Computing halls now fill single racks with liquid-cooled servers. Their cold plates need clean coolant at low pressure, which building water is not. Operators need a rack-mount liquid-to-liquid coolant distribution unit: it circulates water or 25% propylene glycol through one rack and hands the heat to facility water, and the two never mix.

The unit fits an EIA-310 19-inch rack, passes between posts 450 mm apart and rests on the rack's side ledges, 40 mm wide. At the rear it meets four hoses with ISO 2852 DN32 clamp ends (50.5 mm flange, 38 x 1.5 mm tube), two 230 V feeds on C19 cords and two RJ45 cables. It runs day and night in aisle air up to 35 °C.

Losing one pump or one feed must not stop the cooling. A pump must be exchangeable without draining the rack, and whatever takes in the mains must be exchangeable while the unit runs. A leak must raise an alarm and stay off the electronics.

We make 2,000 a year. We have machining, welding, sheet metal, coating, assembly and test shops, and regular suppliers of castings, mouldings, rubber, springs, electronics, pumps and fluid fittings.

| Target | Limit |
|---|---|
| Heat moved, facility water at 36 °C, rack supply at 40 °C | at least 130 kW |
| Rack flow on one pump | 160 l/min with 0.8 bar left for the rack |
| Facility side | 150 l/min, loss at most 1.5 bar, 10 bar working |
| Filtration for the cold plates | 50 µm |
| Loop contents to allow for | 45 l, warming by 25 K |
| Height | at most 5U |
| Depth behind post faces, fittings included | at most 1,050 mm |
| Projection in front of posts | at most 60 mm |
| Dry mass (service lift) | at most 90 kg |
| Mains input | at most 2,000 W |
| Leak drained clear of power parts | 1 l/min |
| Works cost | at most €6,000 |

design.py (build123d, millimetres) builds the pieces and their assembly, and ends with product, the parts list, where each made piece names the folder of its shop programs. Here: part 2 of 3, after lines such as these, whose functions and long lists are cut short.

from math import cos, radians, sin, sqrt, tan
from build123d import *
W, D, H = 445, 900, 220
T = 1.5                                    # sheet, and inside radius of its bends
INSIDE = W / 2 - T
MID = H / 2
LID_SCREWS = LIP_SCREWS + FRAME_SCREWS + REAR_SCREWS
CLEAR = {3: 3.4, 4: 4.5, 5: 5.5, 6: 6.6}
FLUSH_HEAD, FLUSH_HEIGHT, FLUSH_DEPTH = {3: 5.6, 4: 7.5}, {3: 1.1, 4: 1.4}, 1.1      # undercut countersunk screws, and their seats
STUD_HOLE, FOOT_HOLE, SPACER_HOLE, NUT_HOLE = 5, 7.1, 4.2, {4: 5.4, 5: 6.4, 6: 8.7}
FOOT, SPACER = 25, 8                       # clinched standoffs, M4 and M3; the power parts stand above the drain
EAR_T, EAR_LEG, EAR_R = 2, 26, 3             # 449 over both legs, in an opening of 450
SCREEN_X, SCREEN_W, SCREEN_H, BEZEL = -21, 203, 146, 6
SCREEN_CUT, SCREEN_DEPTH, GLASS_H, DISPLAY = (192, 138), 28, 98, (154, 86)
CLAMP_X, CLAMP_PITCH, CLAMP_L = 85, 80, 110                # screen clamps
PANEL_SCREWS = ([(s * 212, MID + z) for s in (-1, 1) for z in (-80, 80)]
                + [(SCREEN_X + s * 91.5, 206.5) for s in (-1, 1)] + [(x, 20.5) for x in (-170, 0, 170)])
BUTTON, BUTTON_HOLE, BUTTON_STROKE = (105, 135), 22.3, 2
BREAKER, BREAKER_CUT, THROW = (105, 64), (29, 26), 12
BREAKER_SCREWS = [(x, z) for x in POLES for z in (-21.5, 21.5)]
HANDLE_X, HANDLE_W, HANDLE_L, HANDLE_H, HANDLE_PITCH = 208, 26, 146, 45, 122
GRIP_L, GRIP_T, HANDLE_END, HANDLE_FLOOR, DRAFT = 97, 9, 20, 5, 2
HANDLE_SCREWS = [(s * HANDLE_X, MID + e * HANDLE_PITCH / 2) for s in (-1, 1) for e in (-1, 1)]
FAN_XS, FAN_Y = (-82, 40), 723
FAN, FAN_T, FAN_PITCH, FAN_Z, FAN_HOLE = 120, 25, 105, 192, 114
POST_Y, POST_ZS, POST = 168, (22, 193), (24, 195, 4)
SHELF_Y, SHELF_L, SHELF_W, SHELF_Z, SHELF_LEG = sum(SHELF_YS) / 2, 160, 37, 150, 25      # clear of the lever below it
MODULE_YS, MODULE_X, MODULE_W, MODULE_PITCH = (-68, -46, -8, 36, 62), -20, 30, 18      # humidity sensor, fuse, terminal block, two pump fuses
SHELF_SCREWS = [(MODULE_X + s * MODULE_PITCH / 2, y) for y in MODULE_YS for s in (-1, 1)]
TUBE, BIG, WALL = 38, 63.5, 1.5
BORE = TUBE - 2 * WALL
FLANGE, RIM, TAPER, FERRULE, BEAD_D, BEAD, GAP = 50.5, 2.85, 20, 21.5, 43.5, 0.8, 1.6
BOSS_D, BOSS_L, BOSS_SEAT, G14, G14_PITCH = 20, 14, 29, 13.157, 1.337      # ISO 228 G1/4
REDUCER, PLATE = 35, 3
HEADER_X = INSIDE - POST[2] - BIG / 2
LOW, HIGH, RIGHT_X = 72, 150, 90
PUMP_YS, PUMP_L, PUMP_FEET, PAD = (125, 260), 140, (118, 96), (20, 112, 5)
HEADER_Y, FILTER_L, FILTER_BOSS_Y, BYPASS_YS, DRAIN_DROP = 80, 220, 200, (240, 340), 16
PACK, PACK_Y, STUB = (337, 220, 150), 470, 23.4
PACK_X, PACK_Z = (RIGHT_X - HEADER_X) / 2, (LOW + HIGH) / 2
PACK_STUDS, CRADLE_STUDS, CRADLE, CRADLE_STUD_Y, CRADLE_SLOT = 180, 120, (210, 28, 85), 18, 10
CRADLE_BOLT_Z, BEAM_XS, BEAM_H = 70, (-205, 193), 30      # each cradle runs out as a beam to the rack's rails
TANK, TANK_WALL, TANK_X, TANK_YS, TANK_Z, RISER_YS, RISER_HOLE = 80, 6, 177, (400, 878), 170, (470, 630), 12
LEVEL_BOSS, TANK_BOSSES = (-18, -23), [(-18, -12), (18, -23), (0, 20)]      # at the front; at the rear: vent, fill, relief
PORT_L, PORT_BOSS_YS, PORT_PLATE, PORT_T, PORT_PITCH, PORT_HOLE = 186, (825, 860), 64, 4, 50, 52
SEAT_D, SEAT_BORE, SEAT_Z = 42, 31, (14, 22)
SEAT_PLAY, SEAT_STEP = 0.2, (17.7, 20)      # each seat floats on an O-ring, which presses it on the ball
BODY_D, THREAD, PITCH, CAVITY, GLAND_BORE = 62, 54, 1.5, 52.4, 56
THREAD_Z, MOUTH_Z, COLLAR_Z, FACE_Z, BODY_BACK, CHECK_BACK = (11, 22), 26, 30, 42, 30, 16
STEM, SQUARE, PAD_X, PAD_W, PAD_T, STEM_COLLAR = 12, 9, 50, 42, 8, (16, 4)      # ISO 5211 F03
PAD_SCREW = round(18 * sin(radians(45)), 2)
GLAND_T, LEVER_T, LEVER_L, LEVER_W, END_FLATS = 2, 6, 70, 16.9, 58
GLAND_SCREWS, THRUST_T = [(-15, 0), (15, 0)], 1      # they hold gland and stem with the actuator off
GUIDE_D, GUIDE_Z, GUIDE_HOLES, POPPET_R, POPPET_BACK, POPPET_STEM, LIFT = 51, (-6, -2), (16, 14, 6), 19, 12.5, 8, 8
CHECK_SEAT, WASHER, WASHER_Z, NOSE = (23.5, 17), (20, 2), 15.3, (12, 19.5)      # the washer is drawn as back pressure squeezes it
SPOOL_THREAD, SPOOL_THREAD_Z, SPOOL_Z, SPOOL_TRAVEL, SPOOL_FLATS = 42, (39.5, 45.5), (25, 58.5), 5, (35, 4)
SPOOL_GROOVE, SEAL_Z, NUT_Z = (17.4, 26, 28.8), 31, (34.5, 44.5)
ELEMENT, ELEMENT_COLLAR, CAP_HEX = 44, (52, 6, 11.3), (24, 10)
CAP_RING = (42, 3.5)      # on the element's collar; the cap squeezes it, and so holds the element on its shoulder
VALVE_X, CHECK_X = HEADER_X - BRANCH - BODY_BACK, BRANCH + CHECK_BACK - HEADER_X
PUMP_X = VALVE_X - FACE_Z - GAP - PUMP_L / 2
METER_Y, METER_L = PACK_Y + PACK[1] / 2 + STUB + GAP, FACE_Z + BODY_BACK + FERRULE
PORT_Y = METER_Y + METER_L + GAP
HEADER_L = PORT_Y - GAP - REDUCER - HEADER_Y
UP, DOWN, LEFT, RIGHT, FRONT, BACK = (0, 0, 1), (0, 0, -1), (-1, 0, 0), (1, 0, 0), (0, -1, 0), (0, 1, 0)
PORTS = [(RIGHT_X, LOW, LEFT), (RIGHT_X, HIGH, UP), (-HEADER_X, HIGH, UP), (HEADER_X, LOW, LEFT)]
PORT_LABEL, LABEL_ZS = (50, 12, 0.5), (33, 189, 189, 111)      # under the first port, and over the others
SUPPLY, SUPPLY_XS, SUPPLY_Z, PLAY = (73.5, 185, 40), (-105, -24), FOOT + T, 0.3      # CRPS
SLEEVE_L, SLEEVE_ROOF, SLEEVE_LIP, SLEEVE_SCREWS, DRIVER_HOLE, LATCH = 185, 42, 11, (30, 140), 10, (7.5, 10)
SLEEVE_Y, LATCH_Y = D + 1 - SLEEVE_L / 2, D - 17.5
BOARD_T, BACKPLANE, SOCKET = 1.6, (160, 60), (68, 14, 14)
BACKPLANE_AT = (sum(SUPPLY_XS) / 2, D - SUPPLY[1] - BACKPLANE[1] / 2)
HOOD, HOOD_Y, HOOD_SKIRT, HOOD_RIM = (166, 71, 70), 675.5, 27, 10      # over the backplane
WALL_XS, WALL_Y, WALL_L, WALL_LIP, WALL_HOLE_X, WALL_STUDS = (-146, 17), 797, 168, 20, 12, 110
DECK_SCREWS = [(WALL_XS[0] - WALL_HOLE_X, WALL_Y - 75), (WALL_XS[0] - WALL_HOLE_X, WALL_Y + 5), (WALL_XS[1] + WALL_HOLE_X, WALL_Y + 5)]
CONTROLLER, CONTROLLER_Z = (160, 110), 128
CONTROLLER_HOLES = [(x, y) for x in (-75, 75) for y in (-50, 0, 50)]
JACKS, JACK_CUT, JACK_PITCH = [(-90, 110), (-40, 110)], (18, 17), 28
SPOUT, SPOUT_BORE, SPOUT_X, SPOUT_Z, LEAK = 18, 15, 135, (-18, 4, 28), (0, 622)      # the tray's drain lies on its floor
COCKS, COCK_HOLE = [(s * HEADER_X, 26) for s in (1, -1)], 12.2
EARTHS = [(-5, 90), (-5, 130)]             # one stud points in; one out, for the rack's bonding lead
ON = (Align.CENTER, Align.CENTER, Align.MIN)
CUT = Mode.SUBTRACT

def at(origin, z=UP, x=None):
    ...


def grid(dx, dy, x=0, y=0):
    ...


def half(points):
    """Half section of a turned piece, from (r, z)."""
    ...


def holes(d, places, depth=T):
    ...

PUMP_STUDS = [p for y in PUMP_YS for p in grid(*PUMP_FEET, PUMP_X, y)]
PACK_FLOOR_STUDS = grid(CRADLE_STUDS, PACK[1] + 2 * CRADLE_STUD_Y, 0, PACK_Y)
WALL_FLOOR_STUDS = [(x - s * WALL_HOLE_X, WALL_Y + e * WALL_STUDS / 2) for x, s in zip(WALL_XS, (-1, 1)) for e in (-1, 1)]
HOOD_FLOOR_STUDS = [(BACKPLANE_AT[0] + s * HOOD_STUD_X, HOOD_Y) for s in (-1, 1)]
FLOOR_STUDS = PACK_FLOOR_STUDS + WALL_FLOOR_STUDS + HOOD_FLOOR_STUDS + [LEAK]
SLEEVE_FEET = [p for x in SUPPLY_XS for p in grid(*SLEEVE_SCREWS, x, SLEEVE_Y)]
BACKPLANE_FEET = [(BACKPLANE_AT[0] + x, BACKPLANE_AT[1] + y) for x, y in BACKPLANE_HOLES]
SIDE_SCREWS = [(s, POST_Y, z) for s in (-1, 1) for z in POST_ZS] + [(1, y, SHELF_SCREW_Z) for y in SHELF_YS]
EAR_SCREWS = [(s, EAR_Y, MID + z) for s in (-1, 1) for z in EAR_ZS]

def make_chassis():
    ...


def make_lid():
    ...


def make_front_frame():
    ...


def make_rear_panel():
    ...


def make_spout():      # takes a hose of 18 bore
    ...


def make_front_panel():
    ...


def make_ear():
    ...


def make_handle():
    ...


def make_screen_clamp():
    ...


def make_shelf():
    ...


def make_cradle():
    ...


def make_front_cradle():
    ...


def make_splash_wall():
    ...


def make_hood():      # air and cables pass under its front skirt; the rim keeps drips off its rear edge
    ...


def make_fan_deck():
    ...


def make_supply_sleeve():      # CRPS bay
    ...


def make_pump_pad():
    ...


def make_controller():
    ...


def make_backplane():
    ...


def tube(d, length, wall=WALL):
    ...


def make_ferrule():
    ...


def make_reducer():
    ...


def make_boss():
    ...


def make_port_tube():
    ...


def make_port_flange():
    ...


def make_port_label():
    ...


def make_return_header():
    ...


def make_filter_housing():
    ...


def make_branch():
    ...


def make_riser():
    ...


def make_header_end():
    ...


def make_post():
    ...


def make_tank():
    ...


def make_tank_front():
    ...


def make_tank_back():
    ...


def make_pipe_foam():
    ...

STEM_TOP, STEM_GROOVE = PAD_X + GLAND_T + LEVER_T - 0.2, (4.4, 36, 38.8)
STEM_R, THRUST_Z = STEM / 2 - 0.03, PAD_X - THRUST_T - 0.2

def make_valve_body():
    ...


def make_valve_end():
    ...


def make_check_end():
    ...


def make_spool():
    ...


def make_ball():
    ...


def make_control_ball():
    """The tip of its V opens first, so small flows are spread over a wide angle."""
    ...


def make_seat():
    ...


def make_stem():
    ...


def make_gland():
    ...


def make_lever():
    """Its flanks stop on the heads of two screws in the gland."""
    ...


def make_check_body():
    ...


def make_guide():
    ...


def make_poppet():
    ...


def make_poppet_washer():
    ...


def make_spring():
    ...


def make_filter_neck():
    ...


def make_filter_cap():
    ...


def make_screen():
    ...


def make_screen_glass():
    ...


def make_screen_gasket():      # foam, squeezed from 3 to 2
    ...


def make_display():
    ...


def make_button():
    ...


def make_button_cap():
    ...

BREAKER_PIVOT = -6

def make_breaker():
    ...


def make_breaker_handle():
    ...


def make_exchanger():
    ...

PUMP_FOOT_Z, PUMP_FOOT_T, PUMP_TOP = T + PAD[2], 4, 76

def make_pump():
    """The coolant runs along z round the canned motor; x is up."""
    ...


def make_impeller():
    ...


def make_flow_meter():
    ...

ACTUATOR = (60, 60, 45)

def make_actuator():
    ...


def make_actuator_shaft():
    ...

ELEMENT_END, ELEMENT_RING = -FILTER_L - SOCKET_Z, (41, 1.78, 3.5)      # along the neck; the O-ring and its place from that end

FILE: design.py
def make_element():
    """Its closed end has a collar that centres it in the neck and fits only that way round, and a bar to pull it by."""
    r, (collar, z0, z1), groove = ELEMENT / 2 - 0.04, ELEMENT_COLLAR, ELEMENT_END + ELEMENT_RING[2]
    with BuildPart() as element:
        revolve(half([(r - 4, ELEMENT_END), (r - 0.8, ELEMENT_END), (r, ELEMENT_END + 1.2), (r, groove - 1.2), (ELEMENT_RING[0] / 2, groove - 1.2),
                      (ELEMENT_RING[0] / 2, groove + 1.2), (r, groove + 1.2), (r, z0 - 8), (collar / 2, z0), (collar / 2, z1),
                      (CAP_RING[0] / 2, z1), (CAP_RING[0] / 2, z1 + 2), (r - 2, z1 + 2), (r - 2, -8), (0, -8), (0, -10), (r - 4, -10)]), Axis.Z)
        with BuildSketch(Plane.XZ):
            with Locations((0, z1 + 3)):
                Rectangle(2 * r - 3, 12)
            with Locations((0, z1)):
                Rectangle(2 * r - 11, 10, mode=CUT)
        extrude(amount=2, both=True)
        with Locations(*[(0, 0, z) for z in range(-32, -210, -43)]), PolarLocations(20, 4):
            Box(14, 22, 38, mode=CUT)
    return element.part


def make_clamp(side):
    """One jaw of the hinged clamp; the jaw on side 1 carries the wing nut."""
    edge = [(r, GAP / 2 + RIM + (FLANGE / 2 - r) * tan(radians(TAPER))) for r in (21.5, 26.5)]
    flank = [(31, 5), (27, 8), (21.5, 8), *edge]
    with BuildPart() as jaw:
        revolve(half(flank + [(r, -z) for r, z in flank[::-1]]), Axis.Z)
        with Locations((-30, 0)):
            Cylinder(3.4, 14)
        with Locations((35, 0)):
            Box(14, 14, 14)
        if side > 0:
            with Locations(at((36.5, 7, 0), BACK)):
                Cylinder(5, 9, align=ON)
                with Locations((0, 0, 13)):
                    Box(4, 22, 10)
        split(bisect_by=Plane.XZ, keep=Keep.BOTTOM if side > 0 else Keep.TOP)
    return jaw.part


def make_gasket():
    with BuildPart() as gasket:
        with Locations((0, 0, -1)):
            tube(FLANGE, 2, (FLANGE - BORE) / 2)
        with Locations((0, 0, -0.6), (0, 0, 0.6)):
            Torus(BEAD_D / 2, 1)
    return gasket.part


TAIL, ELBOW = 20, at((0, 0, 14), RIGHT)


def make_fitting(d, height, probe=0, tail=None):
    """A sensor or small valve with a G1/4 stud (ISO 1179) and a groove for its ring; a hose tail stands on its end or side."""
    with BuildPart() as fitting:
        with BuildSketch():
            RegularPolygon(9.5, 6, major_radius=False)
        extrude(amount=7)
        Cylinder(8.5, 1.2, align=ON, mode=CUT)
        with Locations((0, 0, -10)):
            Cylinder(G14 / 2, 12, align=ON)
        with Locations((0, 0, 7)):
            Cylinder(d / 2, height - 7, align=ON)
        if probe:
            with Locations((0, 0, -probe)):
                Cylinder(2, probe, align=ON)
        if tail:
            with Locations(tail):
                Cylinder(4, TAIL, align=ON)
    return fitting.part


def make_fan():
    with BuildPart() as fan:
        with BuildSketch():
            RectangleRounded(FAN, FAN, 5)
            Circle(FAN_HOLE / 2 + 1, mode=CUT)
        extrude(amount=FAN_T)
        with Locations((0, 0, FAN_T - 3)):
            Cylinder(21, 3, align=ON)
            with PolarLocations(39, 4, 45):
                Box(40, 4, 3, align=ON)
        revolve(half([(0, 22), (4, 22), (4, 12), (6, 12), (6, 8), (0, 8)]), Axis.Z)
        with Locations(*[(*p, FAN_T) for p in grid(FAN_PITCH, FAN_PITCH)]):
            CounterBoreHole(2.2, 4, FAN_T - 4)
    return fan.part


def make_fan_rotor():
    with BuildPart() as rotor:
        revolve(half([(0, 2), (21, 2), (21, 21), (4.05, 21), (4.05, 12.1), (6.05, 12.1), (6.05, 7.9), (0, 7.9)]), Axis.Z)
        with Locations((0, 0, 11.5)), PolarLocations(37, 7):
            Box(36, 24, 1.2, rotation=(40, 0, 0))
    return rotor.part


LATCH_AT, LATCH_SWING, CARD_Z = (SUPPLY[0] / 2 - 4, -50, SUPPLY[2] / 2), 4, 8.5
INLET, INLET_AT = (32, 23, 24), (15, 0, SUPPLY[2] / 2)


def make_supply_latch():
    catch = LATCH_Y + LATCH[0] / 2 - 0.8 - D - LATCH_AT[1]
    with BuildPart() as latch:
        with BuildSketch():
            Polygon((-1, 0), (1, 0), (4, 12), (4, catch - 6), (5.7, catch - 1), (5.7, catch), (4, catch), (4, 66), (2.5, 66), (2.5, 14), align=None)
            Circle(3)
        extrude(amount=4, both=True)
    return latch.part


def make_supply():
    with BuildPart() as supply:
        Box(*SUPPLY, align=(Align.CENTER, Align.MAX, Align.MIN))
        fillet(supply.edges().filter_by(Axis.Y), T)
        with Locations(LATCH_AT):
            Cylinder(3.05, 8.2, mode=CUT)
            with Locations((2, 26.5)):
                Box(6, 50, 8.2, mode=CUT)
        with Locations(INLET_AT):
            Box(*INLET, align=(Align.CENTER, Align.MAX, Align.CENTER), mode=CUT)
        holes(29, [at((-20.5, 0, SUPPLY[2] / 2), BACK)], 2)
    return supply.part


def make_supply_board():
    with BuildPart() as card, Locations((0, -SUPPLY[1], CARD_Z)):
        Box(SOCKET[0] - 4.4, 11, BOARD_T, align=(Align.CENTER, Align.MAX, Align.CENTER))
    return card.part


def make_supply_handle():
    with BuildPart() as handle, Locations((-3.5, 0, SUPPLY[2] / 2)):
        Box(4, 26, 34, align=(Align.CENTER, Align.MIN, Align.CENTER))
        Box(4, 44, 26, mode=CUT)
    return handle.part


def make_inlet():      # IEC 60320 C20
    with BuildPart() as inlet:
        Box(*INLET, align=(Align.CENTER, Align.MAX, Align.CENTER))
        Box(29, 40, 21, mode=CUT)
        with Locations((-6.5, -12, -4), (6.5, -12, -4), (0, -10.5, 4)):
            Box(6, 19, 2)
    return inlet.part


def make_socket():
    with BuildPart() as socket:
        Box(*SOCKET, align=(Align.CENTER, Align.MAX, Align.MIN))
        with BuildSketch(Plane.YZ), Locations((0, SUPPLY_Z + CARD_Z - FOOT - BOARD_T)):
            Polygon((0, -2.4), (0, 2.4), (-2, 1.2), (-12, 1.2), (-12, -1.2), (-2, -1.2), align=None)
        extrude(amount=SOCKET[0] / 2 - 1.2, both=True, mode=CUT)
    return socket.part


def make_jack():      # RJ45
    with BuildPart() as jack:
        Box(JACK_PITCH + 8, JACK_CUT[1] + 4, 2, align=ON)
        with Locations((0, 0, -30)):
            Box(JACK_CUT[0] - 1, JACK_CUT[1] - 1, 30, align=ON)
        holes(CLEAR[3], [(s * JACK_PITCH / 2, 0) for s in (-1, 1)], 2)
        for width, height, y, z0, z1 in ((11.9, 6.8, 1.5, -6.7, 2), (4.06, 3.4, -3.6, -0.4, 2), (6.3, 7, -1.8, -9, -0.4)):
            with Locations((0, y, z0)):      # room for the plug, its latch, and its nose behind the catch
                Box(width, height, z1 - z0, align=ON, mode=CUT)
    return jack.part


def make_leak_sensor():
    with BuildPart() as unit:
        with Locations((18, 0)):
            Box(20, 24, 12, align=ON)
        with Locations((2, 0)):
            Box(16, 12, 3, align=ON)
        holes(CLEAR[5] - 0.3, [(0, 0)], 3)
    return unit.part


def make_module(length, height):
    """A unit on the shelf, with its terminals under a cover."""
    with BuildPart() as unit:
        Box(MODULE_W, length, height, align=ON)
        with Locations((0, 0, height)), GridLocations(MODULE_PITCH, 0, 2, 1):
            CounterBoreHole(CLEAR[4] / 2, 4, height - 3)
    return unit.part


def make_cock():
    with BuildPart() as cock:
        revolve(half([(0, -28), (4, -28), (4, -12), (6, -12), (6, 0), (10, 0), (10, 5), (7, 5), (7, 18), (4, 18), (4, 32), (0, 32)]), Axis.Z)
        with Locations((0, 9, 12)):
            Box(3, 8, 10)
    return cock.part


# ---- Standard parts

def make_ring(bore, cord):
    with BuildPart() as ring:
        Torus((bore + cord) / 2, cord / 2)
    return ring.part


def make_round(d, bore, length, z=0):
    with BuildPart() as piece, Locations((0, 0, z)):
        Cylinder(d / 2, length, align=ON)
        if bore:
            Cylinder(bore / 2, length, align=ON, mode=CUT)
    return piece.part

def make_screw(d, length):      # ISO 4762
    head, key = {3: (5.5, 2.5), 4: (7, 3), 5: (8.5, 4), 6: (10, 5)}[d]
    with BuildPart() as screw:
        revolve(half([(0, -length), (d / 2, -length), (d / 2, 0), (head / 2, 0), (head / 2, 0.9 * d), (head / 2 - d / 10, d), (0, d)]), Axis.Z)
        with BuildSketch(Plane.XY.offset(d)):
            RegularPolygon(key / 2, 6, major_radius=False)
        extrude(amount=-d / 2, mode=CUT)
    return screw.part


def make_flush_screw(d, length):
    r, k = FLUSH_HEAD[d] / 2, FLUSH_HEIGHT[d]
    with BuildPart() as screw:
        revolve(half([(0, -length), (d / 2, -length), (d / 2, -k), (r - k, -k), (r, 0), (0, 0)]), Axis.Z)
        with PolarLocations(0, 2, angular_range=180):
            Box(d, d / 4, 1.8, mode=CUT)
    return screw.part


def make_nut(d, flats, height):
    with BuildPart() as nut:
        with BuildSketch():
            RegularPolygon(flats / 2, 6, major_radius=False)
            Circle(d / 2, mode=CUT)
        extrude(amount=height)
    return nut.part

def make_clinch_nut(d, body, height):
    with BuildPart() as nut:
        revolve(half([(d / 2, -0.9), (NUT_HOLE[d] / 2, -0.9), (NUT_HOLE[d] / 2, 0), (body / 2, 0), (body / 2, height), (d / 2, height)]), Axis.Z)
    return nut.part


if __name__ == "__main__":
    places = {}

    def copies(name, piece, where):
        places[name] = where
        return [place * piece for place in where]

    def front(x, z, out=0):
        return at((x, -out, z), FRONT)

    def rear(x, z, out=0):
        return at((x, D + out, z), BACK)

    def on(frames, *offsets):
        return [frame * place for frame in frames for place in offsets]

    def flat(points, z):
        return [Pos(x, y, z) for x, y in points]

    turn_over = Rot(180, 0, 0)
    stop_valves = [at((VALVE_X, y, LOW), LEFT, UP) for y in PUMP_YS]
    control_valve = at((-HEADER_X, METER_Y + FACE_Z, HIGH), FRONT, RIGHT)
    valves = [*stop_valves, control_valve]
    ball_sides = valves + on(valves, turn_over)
    stems = on(valves, at((0, 0, 0), RIGHT, DOWN))
    glands = on(stems, Pos(0, 0, PAD_X))
    checks = [at((CHECK_X, y, LOW), RIGHT, UP) for y in PUMP_YS]
    pumps = [at((PUMP_X, y, LOW), LEFT, UP) for y in PUMP_YS]
    ports = [at((x, PORT_Y, z), BACK, way) for x, z, way in PORTS]
    labels = [rear(port[0], z) for port, z in zip(PORTS, LABEL_ZS)]
    return_side, filter_side = at((HEADER_X, HEADER_Y, LOW), BACK, LEFT), at((-HEADER_X, HEADER_Y, LOW), BACK, RIGHT)
    neck = filter_side * turn_over
    header_end = front(HEADER_X, LOW, -HEADER_Y)
    tank_front, tank_back = front(TANK_X, TANK_Z, -TANK_YS[0]), at((TANK_X, TANK_YS[1], TANK_Z), BACK, LEFT)
    crown = BIG / 2 - 3.5
    # 1 to 8 ports, 9 filter's sensor, 10 return's drain, 11 level, 12 vent, 13 fill, 14 relief, 15 filter's drain, 16 and 17 bypass
    bosses = [*on(ports, *[at((BOSS_SEAT - BOSS_L, 0, y - PORT_Y), RIGHT) for y in PORT_BOSS_YS]),
              Pos(-HEADER_X, FILTER_BOSS_Y, LOW + crown), header_end * Pos(0, -DRAIN_DROP) * Rot(0, 0, -135),
              tank_front * Pos(*LEVEL_BOSS), *on([tank_back], *flat(TANK_BOSSES, 0)), at((-HEADER_X, FILTER_BOSS_Y, LOW - crown), DOWN, BACK),
              at((-HEADER_X, BYPASS_YS[0], LOW + crown), UP, BACK), at((HEADER_X, BYPASS_YS[1], LOW + crown), UP, LEFT)]
    seats = on(bosses, Pos(0, 0, BOSS_L))
    cocks = [rear(*p) * Rot(0, 0, 90) for p in COCKS]
    clamps = ([at((PUMP_X + s * (PUMP_L + GAP) / 2, y, LOW), RIGHT, UP) for y in PUMP_YS for s in (1, -1)]
              + [at((-HEADER_X, HEADER_Y + FILTER_L + REDUCER + GAP / 2, LOW), FRONT, RIGHT)]
              + [at((x, y - GAP / 2, z), *ways) for (x, z, _), ways in zip(PORTS, ((BACK, DOWN), (BACK, (-1, 0, -1)), (FRONT, RIGHT))) for y in (METER_Y, PORT_Y)]
              + [at((HEADER_X, PORT_Y - GAP / 2, LOW), BACK, LEFT)])
    meters = [at((RIGHT_X, METER_Y + METER_L / 2, z), BACK, LEFT) for z in (LOW, HIGH)]
    screen, button, breaker = front(SCREEN_X, MID), front(*BUTTON), front(*BREAKER)
    screen_clamps = on([screen * Pos(0, 0, -SCREEN_DEPTH) * turn_over], Pos(CLAMP_X, 0), Rot(0, 0, 180) * Pos(CLAMP_X, 0))
    supplies = [Pos(x, D, SUPPLY_Z + 0.1) for x in SUPPLY_XS]
    fans = [Pos(x, FAN_Y, FAN_Z) for x in FAN_XS]
    controller = at((WALL_XS[0] - T + SPACER, WALL_Y, CONTROLLER_Z), RIGHT)
    backplane = Pos(*BACKPLANE_AT, FOOT)
    air, fuse, block, *pump_fuses = [Pos(INSIDE + MODULE_X, SHELF_Y + y, SHELF_Z) for y in MODULE_YS]
    earths = [rear(*EARTHS[0]) * turn_over, rear(*EARTHS[1], -T)]
    washers = (flat(PUMP_STUDS, PUMP_FOOT_Z + PUMP_FOOT_T) + flat(PACK_FLOOR_STUDS, T + PLATE) + flat(WALL_FLOOR_STUDS + HOOD_FLOOR_STUDS, 2 * T)
               + [Pos(*LEAK, T + 3)] + on(earths, Pos(0, 0, T)))
    stop_screws = [Pos(s * PAD_SCREW, s * PAD_SCREW, GLAND_T) for s in (-1, 1)]

    assembly = Compound(children=[
        *copies("Chassis", make_chassis(), [Pos()]),  # Chassis
        *copies("Front frame", make_front_frame(), [at((0, T, 0), BACK, LEFT)]),  # Front frame
        *copies("Rear panel", make_rear_panel(), [at((0, D, 0), FRONT)]),  # Rear panel
        *copies("Lid", make_lid(), [Pos(0, 0, H - T)]),  # Lid
        *copies("Front panel", make_front_panel(), [front(0, 0, -T)]),  # Front panel
        *copies("Ear", make_ear(), [Pos(-W / 2, 0, MID) * Rot(0, 180, 0), Pos(W / 2, 0, MID)]),  # Ear
        *copies("Handle", make_handle(), [front(s * HANDLE_X, MID) for s in (-1, 1)]),  # Handle
        *copies("Screen", make_screen(), [screen]),  # Screen
        *copies("Screen glass", make_screen_glass(), [screen * Pos(0, 0, BEZEL - 1)]),  # Screen glass
        *copies("Display", make_display(), [screen * Pos(0, 0, BEZEL - 1)]),  # Display
        *copies("Screen gasket", make_screen_gasket(), [screen * Pos(0, 0, 1)]),  # Screen gasket
        *copies("Screen clamp", make_screen_clamp(), screen_clamps),  # Screen clamp
        *copies("Button", make_button(), [button]),  # Button
        *copies("Button cap", make_button_cap(), [button]),  # Button cap
        *copies("Button nut", make_nut(22, 25, 4), [button * Pos(0, 0, -T) * turn_over]),  # Button nut
        *copies("Breaker", make_breaker(), [breaker]),  # Breaker
        *copies("Breaker handle", make_breaker_handle(), [breaker * Pos(0, 0, BREAKER_PIVOT) * Rot(THROW, 0, 0)]),  # Breaker handle
        *copies("Exchanger", make_exchanger(), [Pos(PACK_X, PACK_Y, PACK_Z)]),  # Exchanger
        *copies("Cradle", make_cradle(), [Pos(0, PACK_Y + PACK[1] / 2, T)]),  # Cradle
        *copies("Front cradle", make_front_cradle(), [Pos(0, PACK_Y - PACK[1] / 2, T)]),  # Front cradle
        *copies("Pump", make_pump(), pumps),  # Pump
        *copies("Impeller", make_impeller(), pumps),  # Impeller
        *copies("Pump pad", make_pump_pad(), [Pos(PUMP_X + s * PUMP_FEET[0] / 2, y, T) for y in PUMP_YS for s in (-1, 1)]),  # Pump pad
        *copies("Return header", make_return_header(), [return_side]),  # Return header
        *copies("Filter housing", make_filter_housing(), [filter_side]),  # Filter housing
        *copies("Reducer", make_reducer(), [return_side * Pos(0, 0, HEADER_L), filter_side * Pos(0, 0, FILTER_L)]),  # Reducer
        *copies("Branch", make_branch(), [at((s * HEADER_X, y, LOW), (-s, 0, 0), UP) for s in (1, -1) for y in PUMP_YS]),  # Branch
        *copies("Post", make_post(), [at((s * INSIDE, POST_Y, sum(POST_ZS) / 2), (-s, 0, 0)) for s in (1, -1)]),  # Post
        *copies("Header end", make_header_end(), [header_end]),  # Header end
        *copies("Riser", make_riser(), [Pos(HEADER_X, y, LOW) for y in RISER_YS]),  # Riser
        *copies("Tank", make_tank(), [at((TANK_X, TANK_YS[0], TANK_Z), BACK)]),  # Tank
        *copies("Tank front", make_tank_front(), [tank_front]),  # Tank front
        *copies("Tank back", make_tank_back(), [tank_back]),  # Tank back
        *copies("Filter neck", make_filter_neck(), [neck]),  # Filter neck
        *copies("Filter cap", make_filter_cap(), [neck]),  # Filter cap
        *copies("Filter element", make_element(), [neck]),  # Filter element
        *copies("Cap ring", make_ring(*CAP_RING), [neck * Pos(0, 0, (ELEMENT_COLLAR[2] + SEAT_Z[0]) / 2)]),  # Cap ring
        *copies("Element ring", make_ring(*ELEMENT_RING[:2]), [neck * Pos(0, 0, ELEMENT_END + ELEMENT_RING[2])]),  # Element ring
        *copies("Valve body", make_valve_body(), valves),  # Valve body
        *copies("Valve end", make_valve_end(), valves),  # Valve end
        *copies("Seat", make_seat(), ball_sides),  # Seat
        *copies("Seat ring", make_ring(36, 2.5), on(ball_sides, Pos(0, 0, (SEAT_STEP[1] + SEAT_Z[1]) / 2))),  # Seat ring
        *copies("Body ring", make_ring(52, 2.5), on([*valves, *checks, neck], Pos(0, 0, MOUTH_Z - 2))),  # Body ring
        *copies("Ball", make_ball(), stop_valves),  # Ball
        *copies("Control ball", make_control_ball(), [control_valve]),  # Control ball
        *copies("Stem", make_stem(), stems),  # Stem
        *copies("Stem ring", make_ring(8.8, 2), on(stems, Pos(0, 0, sum(STEM_GROOVE[1:]) / 2))),  # Stem ring
        *copies("Thrust washer", make_round(15.6, 12.1, THRUST_T), on(stems, Pos(0, 0, THRUST_Z))),  # Thrust washer
        *copies("Gland", make_gland(), glands),  # Gland
        *copies("Gland screw", make_flush_screw(4, 8), on(glands, *flat(GLAND_SCREWS, GLAND_T))),  # Gland screw
        *copies("Lever", make_lever(), on(glands[:2], Pos(0, 0, GLAND_T))),  # Lever
        *copies("Lever washer", make_round(15, 5.3, 1.2), on(glands[:2], Pos(0, 0, GLAND_T + LEVER_T))),  # Lever washer
        *copies("Lever screw", make_screw(5, 8), on(glands[:2], Pos(0, 0, GLAND_T + LEVER_T + 1.2))),  # Lever screw
        *copies("Stop screw", make_screw(5, 8), on(glands[:2], *stop_screws)),  # Stop screw
        *copies("Actuator", make_actuator(), [glands[2] * Pos(0, 0, GLAND_T)]),  # Actuator
        *copies("Actuator shaft", make_actuator_shaft(), [glands[2] * Pos(0, 0, GLAND_T)]),  # Actuator shaft
        *copies("Actuator screw", make_screw(5, 55), on(glands[2:], *flat(grid(2 * PAD_SCREW, 2 * PAD_SCREW), GLAND_T + ACTUATOR[2]))),  # Actuator screw
        *copies("Check body", make_check_body(), checks),  # Check body
        *copies("Check end", make_check_end(), checks),  # Check end
        *copies("Spool", make_spool(), checks),  # Spool
        *copies("Spool ring", make_ring(2 * SPOOL_GROOVE[0], 2), on(checks, Pos(0, 0, sum(SPOOL_GROOVE[1:]) / 2))),  # Spool ring
        *copies("Guide", make_guide(), checks),  # Guide
        *copies("Poppet", make_poppet(), checks),  # Poppet
        *copies("Poppet washer", make_poppet_washer(), on(checks, Pos(0, 0, WASHER_Z))),  # Poppet washer
        *copies("Spring", make_spring(), on(checks, Pos(0, 0, GUIDE_Z[1]))),  # Spring
        *copies("Port tube", make_port_tube(), on(ports, Pos(0, 0, FERRULE))),  # Port tube
        *copies("Port flange", make_port_flange(), on(ports, Pos(0, 0, D - T - PORT_T - PORT_Y))),  # Port flange
        *copies("Facility label", make_port_label(), labels[::2]),  # Facility label
        *copies("Rack label", make_port_label(), labels[1::2]),  # Rack label
        *copies("Ferrule", make_ferrule(), on(ports, Pos(0, 0, FERRULE) * turn_over, Pos(0, 0, FERRULE + PORT_L)) + [control_valve * Pos(0, 0, -BODY_BACK) * turn_over]),  # Ferrule
        *copies("Pipe foam", make_pipe_foam(), on(ports[::2], Pos(0, 0, 30))),  # Pipe foam
        *copies("Boss", make_boss(), bosses),  # Boss
        *copies("Boss ring", make_ring(13.2, 1.5), on(seats, Pos(0, 0, 0.6))),  # Boss ring
        *copies("Temperature sensor", make_fitting(12, 22, 26), seats[0:8:2]),  # Temperature sensor
        *copies("Pressure sensor", make_fitting(18, 24), seats[1:8:2] + [seats[8]]),  # Pressure sensor
        *copies("Hose elbow", make_fitting(14, 20, tail=ELBOW), [seats[9], seats[14], seats[16]]),  # Hose elbow
        *copies("Bypass valve", make_fitting(18, 45, tail=ELBOW), [seats[15]]),  # Bypass valve
        *copies("Level switch", make_fitting(14, 22, 24), [seats[10]]),  # Level switch
        *copies("Air vent", make_fitting(16, 26, tail=Pos(0, 0, 20)), [seats[11]]),  # Air vent
        *copies("Fill coupling", make_fitting(15, 34), [seats[12]]),  # Fill coupling
        *copies("Relief valve", make_fitting(18, 26, tail=Pos(0, 0, 20)), [seats[13]]),  # Relief valve
        *copies("Flow meter", make_flow_meter(), meters),  # Flow meter
        *copies("Gasket", make_gasket(), clamps),  # Gasket
        *copies("Clamp", make_clamp(1), clamps),  # Clamp
        *copies("Clamp jaw", make_clamp(-1), clamps),  # Clamp jaw
        *copies("Spout", make_spout(), [rear(SPOUT_X, T + SPOUT / 2)]),  # Spout
        *copies("Drain cock", make_cock(), cocks),  # Drain cock
        *copies("Drain nut", make_nut(12, 18, 6), on(cocks, Pos(0, 0, -T) * turn_over)),  # Drain nut
        *copies("Leak sensor", make_leak_sensor(), [Pos(*LEAK, T)]),  # Leak sensor
        *copies("Supply sleeve", make_supply_sleeve(), [Pos(x, SLEEVE_Y, SUPPLY_Z) for x in SUPPLY_XS]),  # Supply sleeve
        *copies("Power supply", make_supply(), supplies),  # Power supply
        *copies("Supply board", make_supply_board(), supplies),  # Supply board
        *copies("Supply handle", make_supply_handle(), supplies),  # Supply handle
        *copies("Mains inlet", make_inlet(), on(supplies, Pos(INLET_AT))),  # Mains inlet
        *copies("Supply latch", make_supply_latch(), on(supplies, Pos(LATCH_AT))),  # Supply latch
        *copies("Backplane", make_backplane(), [backplane]),  # Backplane
        *copies("Supply socket", make_socket(), [Pos(x, D - SUPPLY[1], FOOT + BOARD_T) for x in SUPPLY_XS]),  # Supply socket
        *copies("Splash wall", make_splash_wall(), [at((x, WALL_Y, T), UP, (s, 0, 0)) for x, s in zip(WALL_XS, (-1, 1))]),  # Splash wall
        *copies("Hood", make_hood(), [Pos(BACKPLANE_AT[0], HOOD_Y, T)]),  # Hood
        *copies("Controller", make_controller(), [controller]),  # Controller
        *copies("Fan deck", make_fan_deck(), [Pos(0, 0, FAN_Z - T)]),  # Fan deck
        *copies("Fan", make_fan(), fans),  # Fan
        *copies("Fan rotor", make_fan_rotor(), fans),  # Fan rotor
        *copies("Shelf", make_shelf(), [Pos(INSIDE, SHELF_Y, SHELF_Z)]),  # Shelf
        *copies("Terminal block", make_module(48, 30), [block]),  # Terminal block
        *copies("Pump fuse", make_module(22, 36), pump_fuses),  # Pump fuse
        *copies("Humidity sensor", make_module(16, 16), [air]),  # Humidity sensor
        *copies("Fuse holder", make_module(18, 24), [fuse]),  # Fuse holder
        *copies("Network jack", make_jack(), [rear(*p) for p in JACKS]),  # Network jack
        *copies("Pump stud", make_round(5, 0, 20), flat(PUMP_STUDS, 0)),  # Pump stud
        *copies("Floor stud", make_round(5, 0, 15), flat(FLOOR_STUDS, 0)),  # Floor stud
        *copies("Earth stud", make_round(5, 0, 12), earths),  # Earth stud
        *copies("Standoff", make_round(FOOT_HOLE, 4, FOOT), flat(SLEEVE_FEET + BACKPLANE_FEET, 0)),  # Standoff

        *copies("Spacer", make_round(SPACER_HOLE, 3, SPACER), on([controller], *flat(CONTROLLER_HOLES, -SPACER))),  # Spacer
        *copies("Clinch nut", make_clinch_nut(6, 11, 4), [front(*p, -T) * turn_over for p in HANDLE_SCREWS]),  # Clinch nut
        *copies("Frame nut", make_clinch_nut(5, 8.7, 2), [front(*p, -2 * T) * turn_over for p in PANEL_SCREWS]),  # Frame nut
        *copies("Wall nut", make_clinch_nut(4, 7.9, 2), [at((s * (INSIDE - T), y, z), (-s, 0, 0)) for s, y, z in EAR_SCREWS + SIDE_SCREWS[4:]]),  # Wall nut
        *copies("Washer", make_round(10, 5.3, 1), washers),  # Washer
        *copies("Nut", make_nut(5, 8, 6.2), on(washers, Pos(0, 0, 1))),  # Nut

        *copies("Exchanger nut", make_nut(6, 10, 7), [at((PACK_X + x, PACK_Y + y, CRADLE_BOLT_Z), (0, y, 0)) for x, y in grid(PACK_STUDS, PACK[1] + 2 * PLATE)]),  # Exchanger nut
        *copies("Panel screw", make_screw(5, 6), [front(*p) for p in PANEL_SCREWS]),  # Panel screw
        *copies("Port screw", make_screw(4, 6), [rear(*p) for x, z, _ in PORTS for p in grid(PORT_PITCH, PORT_PITCH, x, z)]),  # Port screw
        *copies("Handle screw", make_screw(6, 12), [front(*p, HANDLE_FLOOR) for p in HANDLE_SCREWS]),  # Handle screw
        *copies("Lid screw", make_flush_screw(3, 6), flat(LID_SCREWS, H)),  # Lid screw
        *copies("Breaker screw", make_flush_screw(3, 6), on([breaker], *flat(BREAKER_SCREWS, 0))),  # Breaker screw
        *copies("Side screw", make_flush_screw(4, 6), [at((s * W / 2, y, z), (s, 0, 0)) for s, y, z in SIDE_SCREWS]),  # Side screw
        *copies("Ear screw", make_flush_screw(4, 8), [at((s * (W / 2 + EAR_T), y, z), (s, 0, 0)) for s, y, z in EAR_SCREWS]),  # Ear screw
        *copies("Sleeve screw", make_flush_screw(4, 8), flat(SLEEVE_FEET, SUPPLY_Z)),  # Sleeve screw
        *copies("Clamp screw", make_screw(4, 8), on(screen_clamps, Pos(0, -CLAMP_PITCH / 2, T), Pos(0, CLAMP_PITCH / 2, T))),  # Clamp screw
        *copies("Fan screw", make_screw(4, 8), on(fans, *flat(grid(FAN_PITCH, FAN_PITCH), 4))),  # Fan screw
        *copies("Deck screw", make_screw(4, 8), flat(DECK_SCREWS, FAN_Z)),  # Deck screw
        *copies("Shelf screw", make_screw(4, 8), flat([(INSIDE + x, SHELF_Y + y) for x, y in SHELF_SCREWS], SHELF_Z + 3)),  # Shelf screw
        *copies("Backplane screw", make_screw(4, 8), flat(BACKPLANE_FEET, FOOT + BOARD_T)),  # Backplane screw
        *copies("Board screw", make_screw(3, 6), on([controller], *flat(CONTROLLER_HOLES, BOARD_T))),  # Board screw
        *copies("Jack screw", make_screw(3, 6), [rear(x + s * JACK_PITCH / 2, z, 2) for x, z in JACKS for s in (-1, 1)]),  # Jack screw
    ])

    def n(name, *numbers):
        """Names of a piece's copies; all of them if no number is given."""
        return [f"{name}-{k}" for k in numbers or range(1, len(places[name]) + 1)]

    def point(frame, *xyz):
        return [round(v, 2) for v in (frame * Pos(*xyz)).position]

    def axis(frame, sign=1):
        return [round(sign * v, 3) for v in frame.z_axis.direction]

    # ---- What each piece is
    def thread(d, pitch, start, end, male=True):
        return {"male": male, "d": d, "pitch": pitch, "from": list(start), "to": list(end)}

    def along(d, pitch, z0, z1, male=True, xy=(0, 0)):
        return thread(d, pitch, (*xy, z0), (*xy, z1), male)

    def made(material, finish, *names):
        return {name: {"folder": name.lower().replace(" ", "_"), "material": material, "finish": finish} for name in names}

    def bought(text, finish, material=None, grams=None, *threads):
        return {k: v for k, v in dict(bought=text, finish=finish, material=material, grams=grams, threads=list(threads)).items() if v}

    def flush(d, length, finish="blackened steel", material="steel"):
        return bought(f"undercut countersunk screw M{d}x{length}, cross recess, thread lock", finish, material, None,
                      along(d, {3: 0.5, 4: 0.7}[d], -FLUSH_HEIGHT[d], -length))

    def fitting(text, grams=45):
        return bought(text + ", G1/4", STEEL, SS, grams, along(G14, G14_PITCH, 0, -10))

    SS, STEEL, BLACK, EPDM, PLASTIC = "stainless steel 316", "stainless steel", "#1d1e20 paint", "rubber EPDM", "#18191b plastic"
    SCREEN = "7 inch touch screen 12 V 6 W, backlit, RS-485 and Ethernet"
    PUSH, TRIP = "22 mm push button, momentary, spring return, 24 V 1 A", "two-pole circuit breaker 80 V DC 80 A, snap-action handle"
    PUMP = "canned in-line pump 48 V 1600 W, brushless, 180 l/min at 3.2 bar, DN32 clamp ends"
    DRIVE = "quarter-turn actuator 12 V 8 W 10 Nm, worm gear, limit switches, 5 V PWM command, 0 to 5 V feedback, ISO 5211 F03"
    CRPS = "CRPS power supply 200-240 V to 48 V 2000 W, fused, C20 inlet, earthed case with spring fingers, own fan, spring latch"
    BLOWER = "fan 120 x 25 12 V 5 W 95 CFM 90 Pa"
    pieces = {
        **made("steel DC01", BLACK, "Chassis", "Front frame", "Rear panel", "Lid", "Front panel", "Ear"),
        **made("galvanised steel DX51D", "zinc steel", "Screen clamp", "Shelf", "Cradle", "Front cradle", "Splash wall", "Hood", "Fan deck", "Supply sleeve"),
        **made("mild steel S235", BLACK, "Spout"),
        **made("aluminium A380", BLACK, "Handle"),
        **made(SS, STEEL, "Return header", "Filter housing", "Reducer", "Branch", "Post", "Header end", "Riser", "Tank", "Tank front", "Tank back",
               "Filter neck", "Filter cap", "Valve body", "Valve end", "Ball", "Control ball", "Stem", "Gland", "Lever", "Check body", "Check end",
               "Spool", "Guide", "Poppet", "Port tube", "Port flange", "Ferrule", "Boss"),
        **made("stainless steel 304", STEEL, "Spring"), **made("PTFE", "white plastic", "Seat"),
        **made(EPDM, "black rubber", "Pump pad", "Poppet washer"), **made("foam", "black foam", "Pipe foam"),
        **made("FR4", "green plastic", "Controller", "Backplane"),
        "Screen": bought(SCREEN, PLASTIC, "PC-ABS V0", 520, *[along(4, 0.7, -SCREEN_DEPTH, 9 - SCREEN_DEPTH, False, p) for p in grid(2 * CLAMP_X, CLAMP_PITCH)]),
        "Screen glass": bought(SCREEN, "#55585c plastic", "PC", 10), "Display": bought(SCREEN, "#4a4f55 plastic", "PC", 30),
        "Screen gasket": bought(SCREEN, "black foam", "foam"),
        "Button": bought(PUSH, STEEL, "stainless steel 304", 40, along(22, 1, 0, -14)), "Button cap": bought(PUSH, "aluminium", "aluminium", 10),
        "Button nut": bought("back nut M22x1", STEEL, "stainless steel 304", 5, along(22, 1, 0, 4, False)),
        "Breaker": bought(TRIP, PLASTIC, "PBT-GF30 V0", 130, *[along(3, 0.5, -T, -T - 6, False, p) for p in BREAKER_SCREWS]),
        "Breaker handle": bought(TRIP, PLASTIC, "PBT-GF30 V0", 6),
        "Exchanger": bought("copper-brazed plate heat exchanger 150 kW, 140 plates, 25 bar, DN32 clamp ends", STEEL, SS, 24000,
                            *[thread(6, 1, (x, y, CRADLE_BOLT_Z - PACK_Z), (x, y + 13 * y / abs(y), CRADLE_BOLT_Z - PACK_Z)) for x, y in grid(PACK_STUDS, PACK[1])]),
        "Pump": bought(PUMP, STEEL, SS, 5500), "Impeller": bought(PUMP, STEEL, SS, 200),
        "Actuator": bought(DRIVE, "#2f5f9e plastic", "PC-ABS V0", 450), "Actuator shaft": bought(DRIVE, STEEL, "stainless steel 304", 25),
        "Flow meter": bought("ultrasonic flow meter 12 V 0.5 W, 10 to 250 l/min, 16 bar, DN32 clamp ends", STEEL, SS, 550),
        "Filter element": bought("filter element 50 micron, 316 mesh, 44 x 255, with collar and pull bar", STEEL, SS, 180),
        **dict.fromkeys(["Clamp", "Clamp jaw"], bought("hinged clamp ISO 2852 50.5 with wing nut", STEEL, "stainless steel 304")),
        "Gasket": bought("clamp gasket ISO 2852 DN32, EPDM", "black rubber", EPDM),
        **{name: bought("ORING " + size, "black rubber", EPDM) for name, size in
           {"Element ring": "41x1.78", "Cap ring": "42x3.5", "Spool ring": "34.8x2", "Body ring": "52x2.5", "Seat ring": "36x2.5", "Stem ring": "8.8x2", "Boss ring": "13.2x1.5"}.items()},
        "Temperature sensor": fitting("NTC 10k temperature probe"), "Pressure sensor": fitting("pressure sensor 5 V, 0 to 16 bar"),
        "Level switch": fitting("optical level sensor 5 V"), "Air vent": fitting("air bleed valve with hose tail"),
        "Fill coupling": fitting("self-sealing fill coupling"), "Relief valve": fitting("relief valve 2 bar with hose tail", 70),
        "Bypass valve": fitting("differential bypass valve, opens at 3.5 bar, with hose tail", 90), "Hose elbow": fitting("adjustable elbow with hose tail"),
        "Drain cock": bought("bulkhead drain cock with two hose tails, M12", STEEL, SS, 50, along(12, 1.75, 0, -12)),
        "Thrust washer": bought("PTFE thrust washer 12 x 15.6 x 1", "white plastic", "PTFE"),
        "Leak sensor": bought("leak sensor with sensing rope, 5 V", "orange plastic", "ABS V0", 60),
        "Humidity sensor": bought("air temperature and humidity sensor 5 V, I2C", "white plastic", "ABS V0", 10),
        "Power supply": bought(CRPS, "zinc steel", "steel", 950), "Supply board": bought(CRPS, "green plastic", "FR4"),
        "Supply handle": bought(CRPS, "#2f8f4e plastic", "PC V0"), "Mains inlet": bought(CRPS, PLASTIC, "PA6 V0"),
        "Supply latch": {**bought(CRPS, "#2f8f4e plastic", "PC V0"), "flexible": True},
        "Supply socket": bought("CRPS card-edge socket 2 x 25, 60 A", PLASTIC, "PBT-GF30 V0", 15),
        "Terminal block": bought("two-pole distribution terminal block 100 A, covered", "grey plastic", "PA6 V0", 90),
        "Pump fuse": bought("electronic fuse 48 V DC 40 A, current limiting, with isolator, covered", PLASTIC, "PA6 V0", 60),
        "Fuse holder": bought("blade fuse holder with fuse 58 V DC 5 A", PLASTIC, "PA6 V0", 15),
        "Network jack": bought("RJ45 panel coupler, shielded", PLASTIC, "PBT-GF30 V0", 15),
        "Facility label": bought("self-adhesive label 50 x 12, printed FACILITY", "#2f5f9e plastic", "PC"),
        "Rack label": bought("self-adhesive label 50 x 12, printed RACK", "orange plastic", "PC"),
        "Fan": bought(BLOWER, PLASTIC, "PBT-GF30 V0", 110), "Fan rotor": bought(BLOWER, PLASTIC, "PBT-GF30 V0", 60),
        "Lever washer": bought("large washer ISO 7093 M5", STEEL, "stainless steel 304"),
        "Lid screw": flush(3, 6), "Breaker screw": flush(3, 6), "Side screw": flush(4, 6), "Ear screw": flush(4, 8), "Sleeve screw": flush(4, 8),
        "Gland screw": flush(4, 8, STEEL, "stainless steel 304"),
        "Panel screw": bought("ISO4762 M5x6", "blackened steel"), "Handle screw": bought("ISO4762 M6x12, thread lock", "blackened steel"),
        **{name: bought(size, STEEL, "stainless steel 304") for size, names in {
            "ISO4762 M5x8, thread lock": ["Stop screw", "Lever screw"], "ISO4762 M5x55, nylon patch": ["Actuator screw"], "ISO4762 M4x6, thread lock": ["Port screw"],
            "ISO4762 M4x8": ["Clamp screw", "Fan screw", "Deck screw", "Shelf screw", "Backplane screw"],
            "ISO4762 M3x6": ["Board screw", "Jack screw"], "ISO7040 M5": ["Nut"], "ISO7040 M6": ["Exchanger nut"], "ISO4035 M12": ["Drain nut"],
            "STUD M5x20": ["Pump stud"], "STUD M5x15": ["Floor stud"], "STUD M5x12": ["Earth stud"], "STANDOFF M4x25": ["Standoff"],
            "STANDOFF M3x8": ["Spacer"], "CLINCH M6": ["Clinch nut"], "CLINCH M5": ["Frame nut"], "CLINCH M4": ["Wall nut"], "ISO7089 M5": ["Washer"]}.items() for name in names},
    }
    for name in ("Valve end", "Check end", "Filter cap"):
        pieces[name]["threads"] = [along(THREAD, PITCH, SEAT_Z[0], THREAD_Z[1])]
    for name in ("Valve body", "Check body", "Filter neck"):
        pieces[name]["threads"] = [along(THREAD, PITCH, *THREAD_Z, False)]
    pieces["Check end"]["threads"].append(along(SPOOL_THREAD, PITCH, *NUT_Z, False))
    pieces["Spool"]["threads"] = [along(SPOOL_THREAD, PITCH, *SPOOL_THREAD_Z)]

    # ---- Joins: frame and rear panel are seam welded along the floor and up the corners, so the floor is a tray; the pipework is TIG welded in jigs
    def join(how, first, others):
        return [[first, other, how] for other in others]

    def pairs(how, firsts, seconds):
        return [[a, b, how] for a, b in zip(firsts, seconds)]

    flanges = [("Pump-1", "Valve end-1"), ("Pump-1", "Spool-1"), ("Pump-2", "Valve end-2"), ("Pump-2", "Spool-2"),
               ("Exchanger-1", "Reducer-2"), ("Exchanger-1", "Flow meter-1"), ("Flow meter-1", "Ferrule-1"),
               ("Exchanger-1", "Flow meter-2"), ("Flow meter-2", "Ferrule-3"), ("Exchanger-1", "Valve end-3"),
               ("Ferrule-9", "Ferrule-5"), ("Reducer-1", "Ferrule-7")]
    joins = [
        *join("weld", "Chassis-1", ["Front frame-1", "Rear panel-1", "Spout-1"]), ["Rear panel-1", "Spout-1", "weld"],
        *join("press", "Chassis-1", n("Pump stud") + n("Floor stud") + n("Standoff")), *join("press", "Rear panel-1", n("Earth stud")),
        *join("press", "Front frame-1", n("Frame nut") + n("Wall nut")[:6]), *join("press", "Shelf-1", n("Wall nut", 7, 8)),
        *join("press", "Splash wall-1", n("Spacer")), *join("press", "Front panel-1", n("Clinch nut")),
        *[j for k in (1, 2, 3, 4) for j in join("weld", f"Port tube-{k}", n("Ferrule", 2 * k - 1, 2 * k) + n("Boss", 2 * k - 1, 2 * k))],
        *join("weld", "Return header-1", ["Reducer-1", "Header end-1", "Post-1", "Boss-17", *n("Branch", 1, 2), *n("Riser")]),
        *join("weld", "Filter housing-1", ["Reducer-2", "Filter neck-1", "Post-2", *n("Boss", 9, 15, 16), *n("Branch", 3, 4)]),
        *join("weld", "Tank-1", n("Riser") + ["Tank front-1", "Tank back-1"]), ["Header end-1", "Boss-10", "weld"],
        ["Tank front-1", "Boss-11", "weld"], *join("weld", "Tank back-1", n("Boss", 12, 13, 14)),
        *pairs("weld", n("Branch"), n("Valve body", 1, 2) + n("Check body")), ["Valve body-3", "Ferrule-9", "weld"],
        *pairs("press", n("Guide"), n("Check body")),
        *[j for jaw, ends in zip(n("Clamp") + n("Clamp jaw"), 2 * flanges) for j in join("clamp", jaw, ends)],
        *pairs("glue", n("Pipe foam"), n("Port tube", 1, 3)), *join("glue", "Rear panel-1", n("Facility label") + n("Rack label")), *join("solder", "Backplane-1", n("Supply socket")),
    ]

    # ---- Order of assembly
    def put(names, way, travel=30):
        return {"put": names, "from": list(way), "travel": travel}

    def drop(name, *numbers, travel=20, sign=1):
        """Each copy goes in along its own axis."""
        steps = {}
        for copy in n(name, *numbers):
            steps.setdefault(tuple(axis(places[name][int(copy.split("-")[1]) - 1], sign)), []).append(copy)
        return [put(names, way, travel) for way, names in steps.items()]

    def group(name, first, *steps):
        return {"group": name, "steps": [{"put": first}, *steps]}

    def lower(name, *path):
        return {"put": [name], "path": [[round(v, 2) for v in move] for move in (*path, (0, 0, 260))]}

    def screw_in(name, k, boss):
        return drop("Boss ring", boss) + drop(name, k, travel=30)

    def plug(name, k, ring, *steps):
        return [group(f"{name} {k}", n(name, k), *steps, *drop("Body ring", ring, sign=-1)), put([f"@{name} {k}"], axis(places[name][k - 1]))]

    def seat_in(k):
        return drop("Seat ring", k, travel=60, sign=-1) + drop("Seat", k, travel=60, sign=-1)

    def ball_valve(k, ball):
        return [*seat_in(k + 3), put([ball], axis(valves[k - 1]), 60), *plug("Valve end", k, k, *seat_in(k)),
                group(f"stem {k}", n("Stem", k), *drop("Stem ring", k, sign=-1), *drop("Thrust washer", k)), put([f"@stem {k}"], axis(stems[k - 1]), 40),
                *drop("Gland", k), *drop("Gland screw", 2 * k - 1, 2 * k)]

    def branch(k, body, way):
        """The butt weld is made on the bench, before the saddle goes on its header."""
        return [group(f"branch {k}", n("Branch", k), put([body], way)), put([f"@branch {k}"], way)]

    def check_valve(k):
        return [group(f"poppet {k}", n("Poppet", k), *drop("Poppet washer", k)), put([f"@poppet {k}"], RIGHT, 50), *plug("Check end", k, k + 3),
                group(f"spool {k}", n("Spool", k), *drop("Spool ring", k, sign=-1)), put([f"@spool {k}"], RIGHT)]

    def port(k):
        return group(f"port {k}", n("Port tube", k), *drop("Port flange", k), *drop("Ferrule", 2 * k - 1, 2 * k), *drop("Boss", 2 * k - 1, 2 * k),
                     *screw_in("Temperature sensor", k, 2 * k - 1), *screw_in("Pressure sensor", k, 2 * k),
                     *([put(n("Pipe foam", k // 2 + 1), FRONT, 120)] if k % 2 else []))

    def jaws(k, *way_out):
        """A clamp's jaws close on the joint from both sides."""
        off = clamps[k - 1].y_axis.direction * 26
        return [lower(f"Clamp jaw-{k}", -off, *way_out), lower(f"Clamp-{k}", off, *way_out)]

    def jaws_round(k):
        """Both jaws come from the free side, and the first is turned round the pipe."""
        off, turn = clamps[k - 1].y_axis.direction * 45, {"at": point(clamps[k - 1], 0, 0, 0), "axis": axis(clamps[k - 1]), "angle": 180}
        return [lower(f"Clamp jaw-{k}", off) | {"turn": turn}, lower(f"Clamp-{k}", off)]

    def nuts(*numbers):
        return drop("Washer", *numbers) + drop("Nut", *numbers)

    def supply(k):
        return [f"{name}-{k}" for name in ("Power supply", "Supply board", "Supply handle", "Mains inlet")]

    def gaskets(first, *numbers):
        return [put(n("Gasket", k), way, 10) for k, way in zip(numbers, (first, [-v for v in first]))]

    def port_back(k):
        """The port slides back in its flange, so that the gaskets' beads pass."""
        names = [f"{name}-{j}" for name in ("Ferrule", "Boss", "Boss ring") for j in (2 * k - 1, 2 * k)]
        names += n("Port tube", k) + n("Temperature sensor", k) + n("Pressure sensor", k) + n("Pipe foam", k // 2 + 1) * (k % 2)
        return {"aside": dict.fromkeys(names, [0, 4, 0])}

    order = [
        group("frame", ["Front frame-1"], *drop("Frame nut", travel=30), *drop("Wall nut", *range(1, 7))),
        {"put": ["Chassis-1"]}, put(["@frame"], FRONT), put(["Rear panel-1"], BACK), put(["Spout-1"], BACK),
        *drop("Pump stud", sign=-1), *drop("Floor stud", sign=-1), *drop("Standoff", sign=-1), *drop("Earth stud", sign=-1),
        *drop("Drain cock", travel=40), *drop("Drain nut", travel=30),
        *[port(k) for k in (1, 2, 3, 4)],
        group("return", ["Return header-1"], *drop("Reducer", 1), *drop("Header end"), *drop("Boss", 10, 17), *drop("Riser"),
              *branch(1, "Valve body-1", LEFT), *branch(2, "Valve body-2", LEFT),
              group("tank", ["Tank-1"], *drop("Tank front"), *drop("Tank back"), *drop("Boss", 11, 12, 13, 14)), put(["@tank"], UP),
              put(["Post-1"], RIGHT), *ball_valve(1, "Ball-1"), *ball_valve(2, "Ball-2"), *drop("Stop screw"),
              *drop("Lever"), *drop("Lever washer"), *drop("Lever screw"),
              *screw_in("Hose elbow", 1, 10), *screw_in("Hose elbow", 3, 17), *screw_in("Level switch", 1, 11), *gaskets(BACK, 12)),
        group("filter", ["Filter housing-1"], *drop("Reducer", 2), *drop("Filter neck"), *drop("Boss", 9, 15, 16),
              *branch(3, "Check body-1", RIGHT), *branch(4, "Check body-2", RIGHT), put(["Post-2"], LEFT),
              *drop("Guide", travel=40), *drop("Spring", travel=40), *check_valve(1), *check_valve(2),
              group("element", ["Filter element-1"], *drop("Element ring", sign=-1), *drop("Cap ring")), put(["@element"], FRONT, 280), *plug("Filter cap", 1, 6),
              *screw_in("Bypass valve", 1, 16), *screw_in("Pressure sensor", 5, 9), *screw_in("Hose elbow", 2, 15), *gaskets(BACK, 5)),
        group("control", ["Valve body-3"], *drop("Ferrule", 9), *ball_valve(3, "Control ball-1"), put(["Actuator-1", "Actuator shaft-1"], RIGHT),
              *drop("Actuator screw", travel=60), *gaskets(FRONT, 10, 11)),
        group("exchanger", ["Exchanger-1"], put(["Front cradle-1"], FRONT), put(["Cradle-1"], BACK), *drop("Exchanger nut")),
        *[lower(f"@port {k}", (0, -55, 0), (-PORTS[k - 1][0] / 10, 0, 0)) for k in (4, 1, 2, 3)], *drop("Port screw"), *drop("Facility label"), *drop("Rack label"),
        lower("@exchanger", (0, 0, 14), (12, 0, 0)),
        lower("@return", (0, -13, 0), (-15, 0, 0)), lower("@filter", (0, -5, 0), (16, 0, 0)), *drop("Side screw", 1, 2, 3, 4),
        *screw_in("Air vent", 1, 12), *screw_in("Fill coupling", 1, 13), *screw_in("Relief valve", 1, 14), *drop("Pump pad"),
        # the exchanger is drawn up to the filter in its slots before its nuts go on
        *jaws(5, (70, 0, 0)), *nuts(9, 10, 11, 12), *jaws(12, (-20, 0, 0), (0, -11.5, 0), (-70, 0, 0)),
        group("wall", ["Splash wall-1"], *drop("Spacer", sign=-1)), lower("@wall"), lower("Splash wall-2"), *nuts(13, 14, 15, 16),
        put(n("Supply sleeve"), BACK, 200), *drop("Sleeve screw"),
        group("backplane", ["Backplane-1"], *drop("Supply socket")), lower("@backplane", (0, 0, 5), (0, -8, 0)), *drop("Backplane screw"),
        *[s for k in (1, 2) for s in (
            group(f"pump {k}", n("Pump", k) + n("Impeller", k), *gaskets(RIGHT, 2 * k - 1, 2 * k)), lower(f"@pump {k}"),
            group(f"meter {k}", n("Flow meter", k), *gaskets(FRONT, 4 + 2 * k, 5 + 2 * k)),
            lower(f"@meter {k}", (0, 1.5, 0)) | port_back(k))],
        *[s for k in (1, 2, 3, 4) for s in jaws(k)], *[s for k in (6, 7, 8, 9) for s in jaws_round(k)], *nuts(*range(1, 9)),
        lower("Hood-1", (0, 0, 16), (0, -14, 0)), *nuts(17, 18),
        lower("@control", (0, 1.5, 0), (14, 0, 0)) | port_back(3), *jaws(10, (70, 0, 0)), *jaws(11, (70, 0, 0)),
        *drop("Leak sensor"), *nuts(19, 20, 21),
        *drop("Controller"), *drop("Board screw"),
        *drop("Network jack", travel=40), *drop("Jack screw"),
        group("fans", ["Fan deck-1"], *[put(n("Fan", k) + n("Fan rotor", k), UP) for k in (1, 2)], *drop("Fan screw", travel=30)),
        put(["@fans"], UP, 40), *drop("Deck screw"),
        group("shelf", ["Shelf-1"], *drop("Wall nut", 7, 8), *drop("Terminal block"), *drop("Pump fuse"), *drop("Humidity sensor"), *drop("Fuse holder"),
              *drop("Shelf screw", travel=50)),
        lower("@shelf", (-20, 0, 0)), *drop("Side screw", 5, 6),

        put(["Ear-1"], LEFT), put(["Ear-2"], RIGHT), *drop("Ear screw"),
        group("front", ["Front panel-1"], *drop("Clinch nut"), put(["Screen-1", "Screen glass-1", "Display-1", "Screen gasket-1"], FRONT, 40),
              *drop("Screen clamp"), *drop("Clamp screw"), put(["Button-1", "Button cap-1"], FRONT, 40), *drop("Button nut", travel=40),
              put(["Breaker-1", "Breaker handle-1"], BACK), *drop("Breaker screw"), *drop("Handle"), *drop("Handle screw", travel=60)),
        put(["@front"], FRONT, 70), *drop("Panel screw"), put(["Lid-1"], UP), *drop("Lid screw"),
        *[put(supply(k) + n("Supply latch", k), BACK, 200) for k in (1, 2)],
    ]

    # ---- Motion
    def joint(name, kind, frame, sign=1, **more):
        return {"name": name, "type": kind, "on": "frame", "moves": name, "at": point(frame, 0, 0, 0), "axis": axis(frame, sign), **more}
